**Kick-off: centering ring with O-ring for KF20 vacuum flanges**

Laboratories and pump builders who join small vacuum lines need a removable seal for KF20 flanges: a centering ring that carries its own O-ring. They open these joints often, by hand, on pumps, gauges and valves. We plan 5,000 a year.

It goes between two identical flanges to ISO 2861 / DIN 28403. Each has a recess 22.2 mm across and 2.5 mm deep in a flat face, and is 40 mm outside. The standard clamp needs the faces 3.9 mm apart, within 0.1 mm. Nothing may stand out past the flanges, even with the joint closed.

What users need:
- The two flanges line up within 0.5 mm.
- A straight, clear passage at least 18 mm across.
- Vacuum down to 1e-8 mbar, with a helium leak below 1e-8 mbar l/s.
- Rooms from 0 °C and bake-outs at 150 °C, in air, nitrogen and pump oil vapour.
- Venting may overshoot to 1.2 bar absolute.
- Users have no torque wrench. The clamp can press the flanges together with up to 2,000 N, and the seal must work the same however hard the nut is turned.
- The O-ring stays on when the ring is picked up or turned over. A worn one comes off by hand and is replaced by a stock metric size.
- The ring can be washed and used again, and has no pockets that hold gas.

We are a small maker of vacuum seals. Assembly is by hand on a clean bench, without fixtures. We own no KF20 gauge, so every fit has to be checked against the published sizes with ordinary measuring tools.

## Design

## What the joint asks of the seal

The flanges fix three things: a 22.2 mm recess to centre in, a 3.9 mm gap, and a 40 mm outline. The load cases are:

- **Clamping:** up to 2,000 N along the axis, with no control over the nut.
- **Vacuum:** room air pushes the rubber inward, towards the bore.
- **Venting:** 0.2 bar pushes it outward.
- **Handling:** the rubber must hold itself on the ring, yet come off by hand.

## One rubber ring round a metal stop

A short sleeve enters both recesses. A collar round its middle sets the gap, and one O-ring sits round the collar, touching both flanges.

| Choice | Taken | Alternative | Why the alternative loses |
|---|---|---|---|
| Seal | one O-ring round the collar | an O-ring in each face of a wider collar | 1.8 mm cords would fit, but each joint needs two seals, so there are two to leak and to replace |
| Limit on squeeze | 3.9 mm metal collar | rubber alone | the rubber would take all 2,000 N, so squeeze and gap would follow the nut |
| Cord | 5 mm | 4.5 mm | fitted, it would be squeezed only 13%, and about 10% at the thin end of its tolerance |
| Hold on the rubber | concave seat 0.5 mm deep | plain cylinder | only friction would stop the cord from sliding off |
| Bore | 20 mm | 18 mm, the limit | 19% less flow area and nearly 4 g more steel |
| Outside support | none | outer ring | another piece, for only 0.2 bar of overpressure |

## Lips that centre before the rubber touches

The lips are 22 mm across, +0/-0.1, so they have 0.2 to 0.3 mm of play in the recess. At the loose end each flange can sit 0.15 mm off the ring's axis. If the two sit off in opposite directions, they are 0.30 mm apart.

The ring is 8 mm high, so each lip is (8 - 3.9) / 2 = 2.05 mm long. It ends 0.45 mm short of the recess floor, and the flange can therefore reach the collar. The rubber stands about 0.53 mm above each collar face, so the lips are already 1.5 mm deep when the flange first meets it.

The 20 mm bore leaves a 1 mm lip wall. A 0.15 mm chamfer outside leads the lip in, and a 0.2 mm chamfer breaks the bore edge. Between them, 0.65 mm of flat end remains.

Each lip's root is an undercut 1 mm wide and 0.3 mm deep, which leaves 0.7 mm of wall. A plain R0.1 fillet would end at 22.2 mm diameter, exactly the size of the recess: an off-centre flange with a square recess edge could ride on it, and only a measuring microscope could check it. In the undercut, the R0.1 corner ends at 21.4 + 2 × 0.1 = 21.6 mm, inside even the smallest lip of 21.9 mm, so the flange lands flat wherever it sits.

A second 0.15 mm chamfer, beside the undercut, keeps the flange from catching as it comes off. The 0.75 mm of lip left at full diameter is wholly inside the recess before the flange meets the rubber.

## A collar that takes the clamp's force

Inside the chamfer, each flange bears on the collar from 22.2 to 26.3 mm diameter, which is 156 mm². At 2,000 N that is 13 MPa. At mid-height the seat cuts the metal under the load back to 25.5 mm, leaving 124 mm² and 16 MPa. The proof stress of 304 is about 200 MPa. This ignores the share that the rubber carries, estimated at 400 N.

## A seat that holds the rubber but lets it go

The O-ring is 25 mm inside with a 5 mm cord, a stock metric size. The seat's root is 25.5 mm, so the rubber stays stretched by 2%. The collar's rim is 26.5 mm, so the rubber must stretch by 6% to go on or come off. Fingers should manage that, though it is still to be tested; its own weight cannot.

Stretching thins the cord to about 4.96 mm. The squeeze at the stop is (4.96 - 3.9) / 4.96 = 21%.

The seat's radius is 2.5 mm, half the free cord, so it backs the rubber against outside air. It can't go much deeper: at 0.94 mm this arc would reach the collar faces and leave no lands. At 0.5 mm deep, with R0.2 on the seat's edges and 0.1 mm chamfers outside, a flat land of nearly 0.3 mm remains on each side. The rounded edges spare the rubber as it snaps in.

Squeezed to 3.9 mm high, the cord spreads to about 5.8 mm wide. The outside is then 25.5 + 2 × 5.8 = 37 mm.

## Materials and making

Nitrile rubber doesn't last at 150 °C, EPDM swells in pump oil, and silicone lets too much gas through. FKM at 75 Shore A suits the heat, the oil and the vacuum.

For the ring, 303 cuts more easily than 304, but its sulphur outgasses. Aluminium would carry 16 MPa, but a 1 mm lip in it dents sooner in repeated use. The steel stays bare, as plating can flake into the line.

| Piece | Material | Process | What it asks of the shape |
|---|---|---|---|
| Centering ring | stainless steel 304 | turned from heavy-wall tube, tumbled, washed | bore, lips, collar and seat cut in one chucking so that they run true; root undercuts 1 mm wide, with corners that suit an R0.1 tool nose; no blind holes |
| O-ring | FKM rubber | compression moulded, deflashed cold, post-cured, washed | plain round cord, parted at its inner and outer diameters |

Tube of about 28 x 18 mm has some 40% less metal than solid 28 mm bar. After parting off, a second set-up faces the parted end and chamfers its bore, gripped lightly all round to keep the thin wall round.

The O-ring's mould lines stay clear of the two crowns that seal. The two-plate tool is cut about 3% large for shrinkage. Post-cure is about 16 hours at 230 °C in an air oven.

Nothing has to be bought in finished. We mould the O-ring ourselves because it is the seal we sell, and keep to the stock size so that users can buy spares anywhere.

## From bench to bag

1. Measure the lips, collar and seat of the washed ring. Hold the 0.75 mm blades of a blade micrometer against the collar face: each undercut must read less than 21.8 mm. Inspect the O-ring's bore, cord and parting line.
2. Stand the ring on either lip.
3. Push the dry O-ring down over the upper land until it snaps into the seat.
4. Check that it isn't twisted and stands evenly above both collar faces.
5. Helium-test samples between reference flanges, then bag each one.

## Check against the brief

| Target | Verdict |
|---|---|
| 5,000 a year | Met in the choice of process: turning needs no special tooling, and the O-ring one simple mould |
| Faces 3.9 mm apart, within 0.1 | Met, with the collar turned within 0.05 mm. An off-centre flange with a square recess edge lands flat too: the root corners end at 21.6 mm, inside the smallest lip of 21.9 mm |
| Inside the 40 mm outline | Met: 35.4 mm fitted, about 37 mm squeezed |
| Flanges in line within 0.5 mm | Met: 0.30 mm at the smallest lip, in 22.2 mm recesses |
| Passage of 18 mm | Met: 20 mm through the full height |
| 1e-8 mbar, helium leak below 1e-8 mbar l/s | To be tested |
| 0 °C to 150 °C, oil vapour | FKM suits them; sealing after bake-out to be tested |
| 1.2 bar absolute on venting | To be tested. The push is 0.02 MPa × π × 30 × 3.9 = 7 N; 400 N on each face gives 80 N of grip even at a friction of 0.1 |
| 2,000 N, any nut torque | Met once the flanges reach the collar: 16 MPa in the steel, and more force adds no squeeze. Reaching it takes about 400 N, an estimate to be tested |
| O-ring stays on, comes off by hand, stock spare | Met for size, 25 x 5 mm, and for hold when new: stretched at every tolerance. Hold after bake-outs to be tested. Removal by hand to be tested with the smallest bore, 24.7 mm, which must stretch by 7% |
| Washable, no gas pockets | Washing is met: no blind holes or threads, and the seat is open once the rubber is off. Gas pockets are to be tested: in the closed joint, the undercuts empty through the play round the lips, but the small spaces between rubber and collar empty only past the metal contact. Unless a pump-down shows that this is enough, each collar face needs a shallow radial vent groove, which isn't in the model yet |
| Hand assembly, no KF20 gauge | Met for assembly, which needs no fixture, and for the lips, collar and seat, which ordinary tools measure. Met for the lip roots too: each undercut is 1 mm wide, so the 0.75 mm blades of a blade micrometer reach its floor |

The weak spots I accept:

- **Tolerances:** with bore, cord, seat and collar all at their limits, squeeze runs from 18 to 25% and stretch from 0.6 to 3.4%. The low ends are less than I would choose, but the rubber stays taut.
- **Overpressure:** above about 1.5 bar absolute, an estimate, users need a separate outer ring.
- **Chemistry:** amines, ketones and hot fluorine gases need another rubber.
- **Post-cure:** it takes oven time and can't be skipped, since the vacuum and heat ratings depend on it.

design.py (build123d, millimetres) builds the pieces and their assembly, and ends with product, the parts list, where each made piece names the folder of its shop programs. Its other words: joins: how the copies of a body hold; order: each copy with the way it comes from, and how far; part_of: the larger machine; yearly: how many are made in a year; spec: the ratings, loads, sizes and flows of such a product.

FILE: design.py
"""KF20 centering ring: a turned stainless ring that carries a moulded FKM O-ring between two vacuum flanges."""
from build123d import *


# Faces that mate with two KF20 flanges (ISO 2861, DIN 28403: recess 22.2 x 2.5, outside 40)
LIP_D = 22  # the lower lip mirrors the upper one
LIP_TOL = 0.1  # under size only
HEIGHT = 8
BORE_D = 20
COLLAR_D = 26.5
COLLAR_T = 3.9  # metal stop for the flanges: squeezes the stretched cord by 21%

# KF20 O-ring (FKM 75 Shore A, tolerances to ISO 3601): seals on both flange faces
ORING_ID = 25  # free size
CORD_D = 5

# Concave seat round the collar
SEAT_D = 25.5  # at the root: stretches the O-ring by 2%, more than the tolerance of its bore
SEAT_R = CORD_D / 2  # backs the cord against the air outside
SEAT_EDGE_R = 0.2  # spares the rubber as it snaps in

# Edges
UNDERCUT_D = 21.4  # at the lip's root: keeps the corner inside the smallest lip, so that any flange lands flat on the collar
UNDERCUT_W = 1  # lets in the 0.75 mm blades of a blade micrometer
ROOT_R = 0.1  # tool nose, in the corners of the undercut
LIP_CHAMFER = 0.15  # leads into the flange's recess and out again
BORE_CHAMFER = 0.2
COLLAR_CHAMFER = 0.1


def circles(part, diameter):
    """The round edges of one diameter, from the lowest up."""
    return part.edges().filter_by(GeomType.CIRCLE).filter_by(lambda e: abs(2 * e.radius - diameter) < 0.001).sort_by(Axis.Z)


def make_centering_ring():
    with BuildPart() as ring:
        # Sleeve and collar
        with BuildSketch(Plane.XZ):
            with Locations((BORE_D / 2, 0)):
                Rectangle((LIP_D - BORE_D) / 2, HEIGHT, align=(Align.MIN, Align.CENTER))
            # One band cut from the sleeve: the collar fills its middle and leaves an undercut on each side
            with Locations((UNDERCUT_D / 2, 0)):
                Rectangle(LIP_D - UNDERCUT_D, COLLAR_T + 2 * UNDERCUT_W, align=(Align.MIN, Align.CENTER), mode=Mode.SUBTRACT)
            with Locations((BORE_D / 2, 0)):
                Rectangle((COLLAR_D - BORE_D) / 2, COLLAR_T, align=(Align.MIN, Align.CENTER))
        revolve(axis=Axis.Z)
        chamfer(circles(ring, BORE_D), BORE_CHAMFER)

        # Lips: chamfered edges, rounded corners in the undercuts
        chamfer(circles(ring, LIP_D), LIP_CHAMFER)
        fillet(circles(ring, UNDERCUT_D), ROOT_R)

        # O-ring seat between two narrow lands
        with BuildSketch(Plane.XZ):
            with Locations((SEAT_D / 2 + SEAT_R, 0)):
                Circle(SEAT_R)
        revolve(axis=Axis.Z, mode=Mode.SUBTRACT)
        bottom, *seat_edges, top = circles(ring, COLLAR_D)
        fillet(seat_edges, SEAT_EDGE_R)
        chamfer([bottom, top], COLLAR_CHAMFER)
    return ring.part


def make_o_ring():
    # At its free size, as moulded: what lies inside the seat's root is the stretch that holds it
    with BuildPart() as o_ring:
        with BuildSketch(Plane.XZ):
            with Locations(((ORING_ID + CORD_D) / 2, 0)):
                Circle(CORD_D / 2)
        revolve(axis=Axis.Z)
    return o_ring.part


if __name__ == "__main__":
    centering_ring, o_ring = make_centering_ring(), make_o_ring()
    assembly = Compound(children=[
        Location((0, 0, HEIGHT / 2)) * centering_ring,  # Centering ring-1
        Location((0, 0, HEIGHT / 2)) * o_ring,  # O-ring-1
    ])

product = {
    "name": "KF20 centering ring with FKM O-ring",
    "yearly": 5000,
    "part_of": "KF20 vacuum flange joint",
    "pieces": {
        "Centering ring": {"folder": "centering_ring", "material": "stainless steel 304", "finish": "stainless steel"},
        # Vacuum grade: compression moulded, deflashed, post-cured and washed
        "O-ring": {"folder": "o_ring", "material": "rubber FKM", "finish": "#302b2f rubber"},
    },
    "joins": [["O-ring-1", "Centering ring-1", "snap"]],  # the rubber stretches over a land and stays taut in the seat
    "order": [
        {"put": ["Centering ring-1"]},
        {"put": ["O-ring-1"], "from": [0, 0, 1], "travel": HEIGHT},
    ],
    "spec": {
        "size": [ORING_ID + 2 * CORD_D, ORING_ID + 2 * CORD_D, HEIGHT],  # with the O-ring at its free size
        "grams": 12,
        "mates": [["Centering ring-1", "KF20 ring", [0, 0, (HEIGHT + side * COLLAR_T) / 2], [0, 0, side]] for side in (1, -1)],
        "vacuum": ["Centering ring-1", "O-ring-1"],  # the outer half of the O-ring sees air
        "mbar": 1e-8,
        "bake_c": 150,
        "range_c": [0, 180],
        # A hand-tight clamp: the O-ring takes about 400 N, and the flanges press the rest on both collar faces
        "loads": [{"on": "Centering ring-1", "newtons": 2000, "way": [0, 0, -1]}],
    },
}
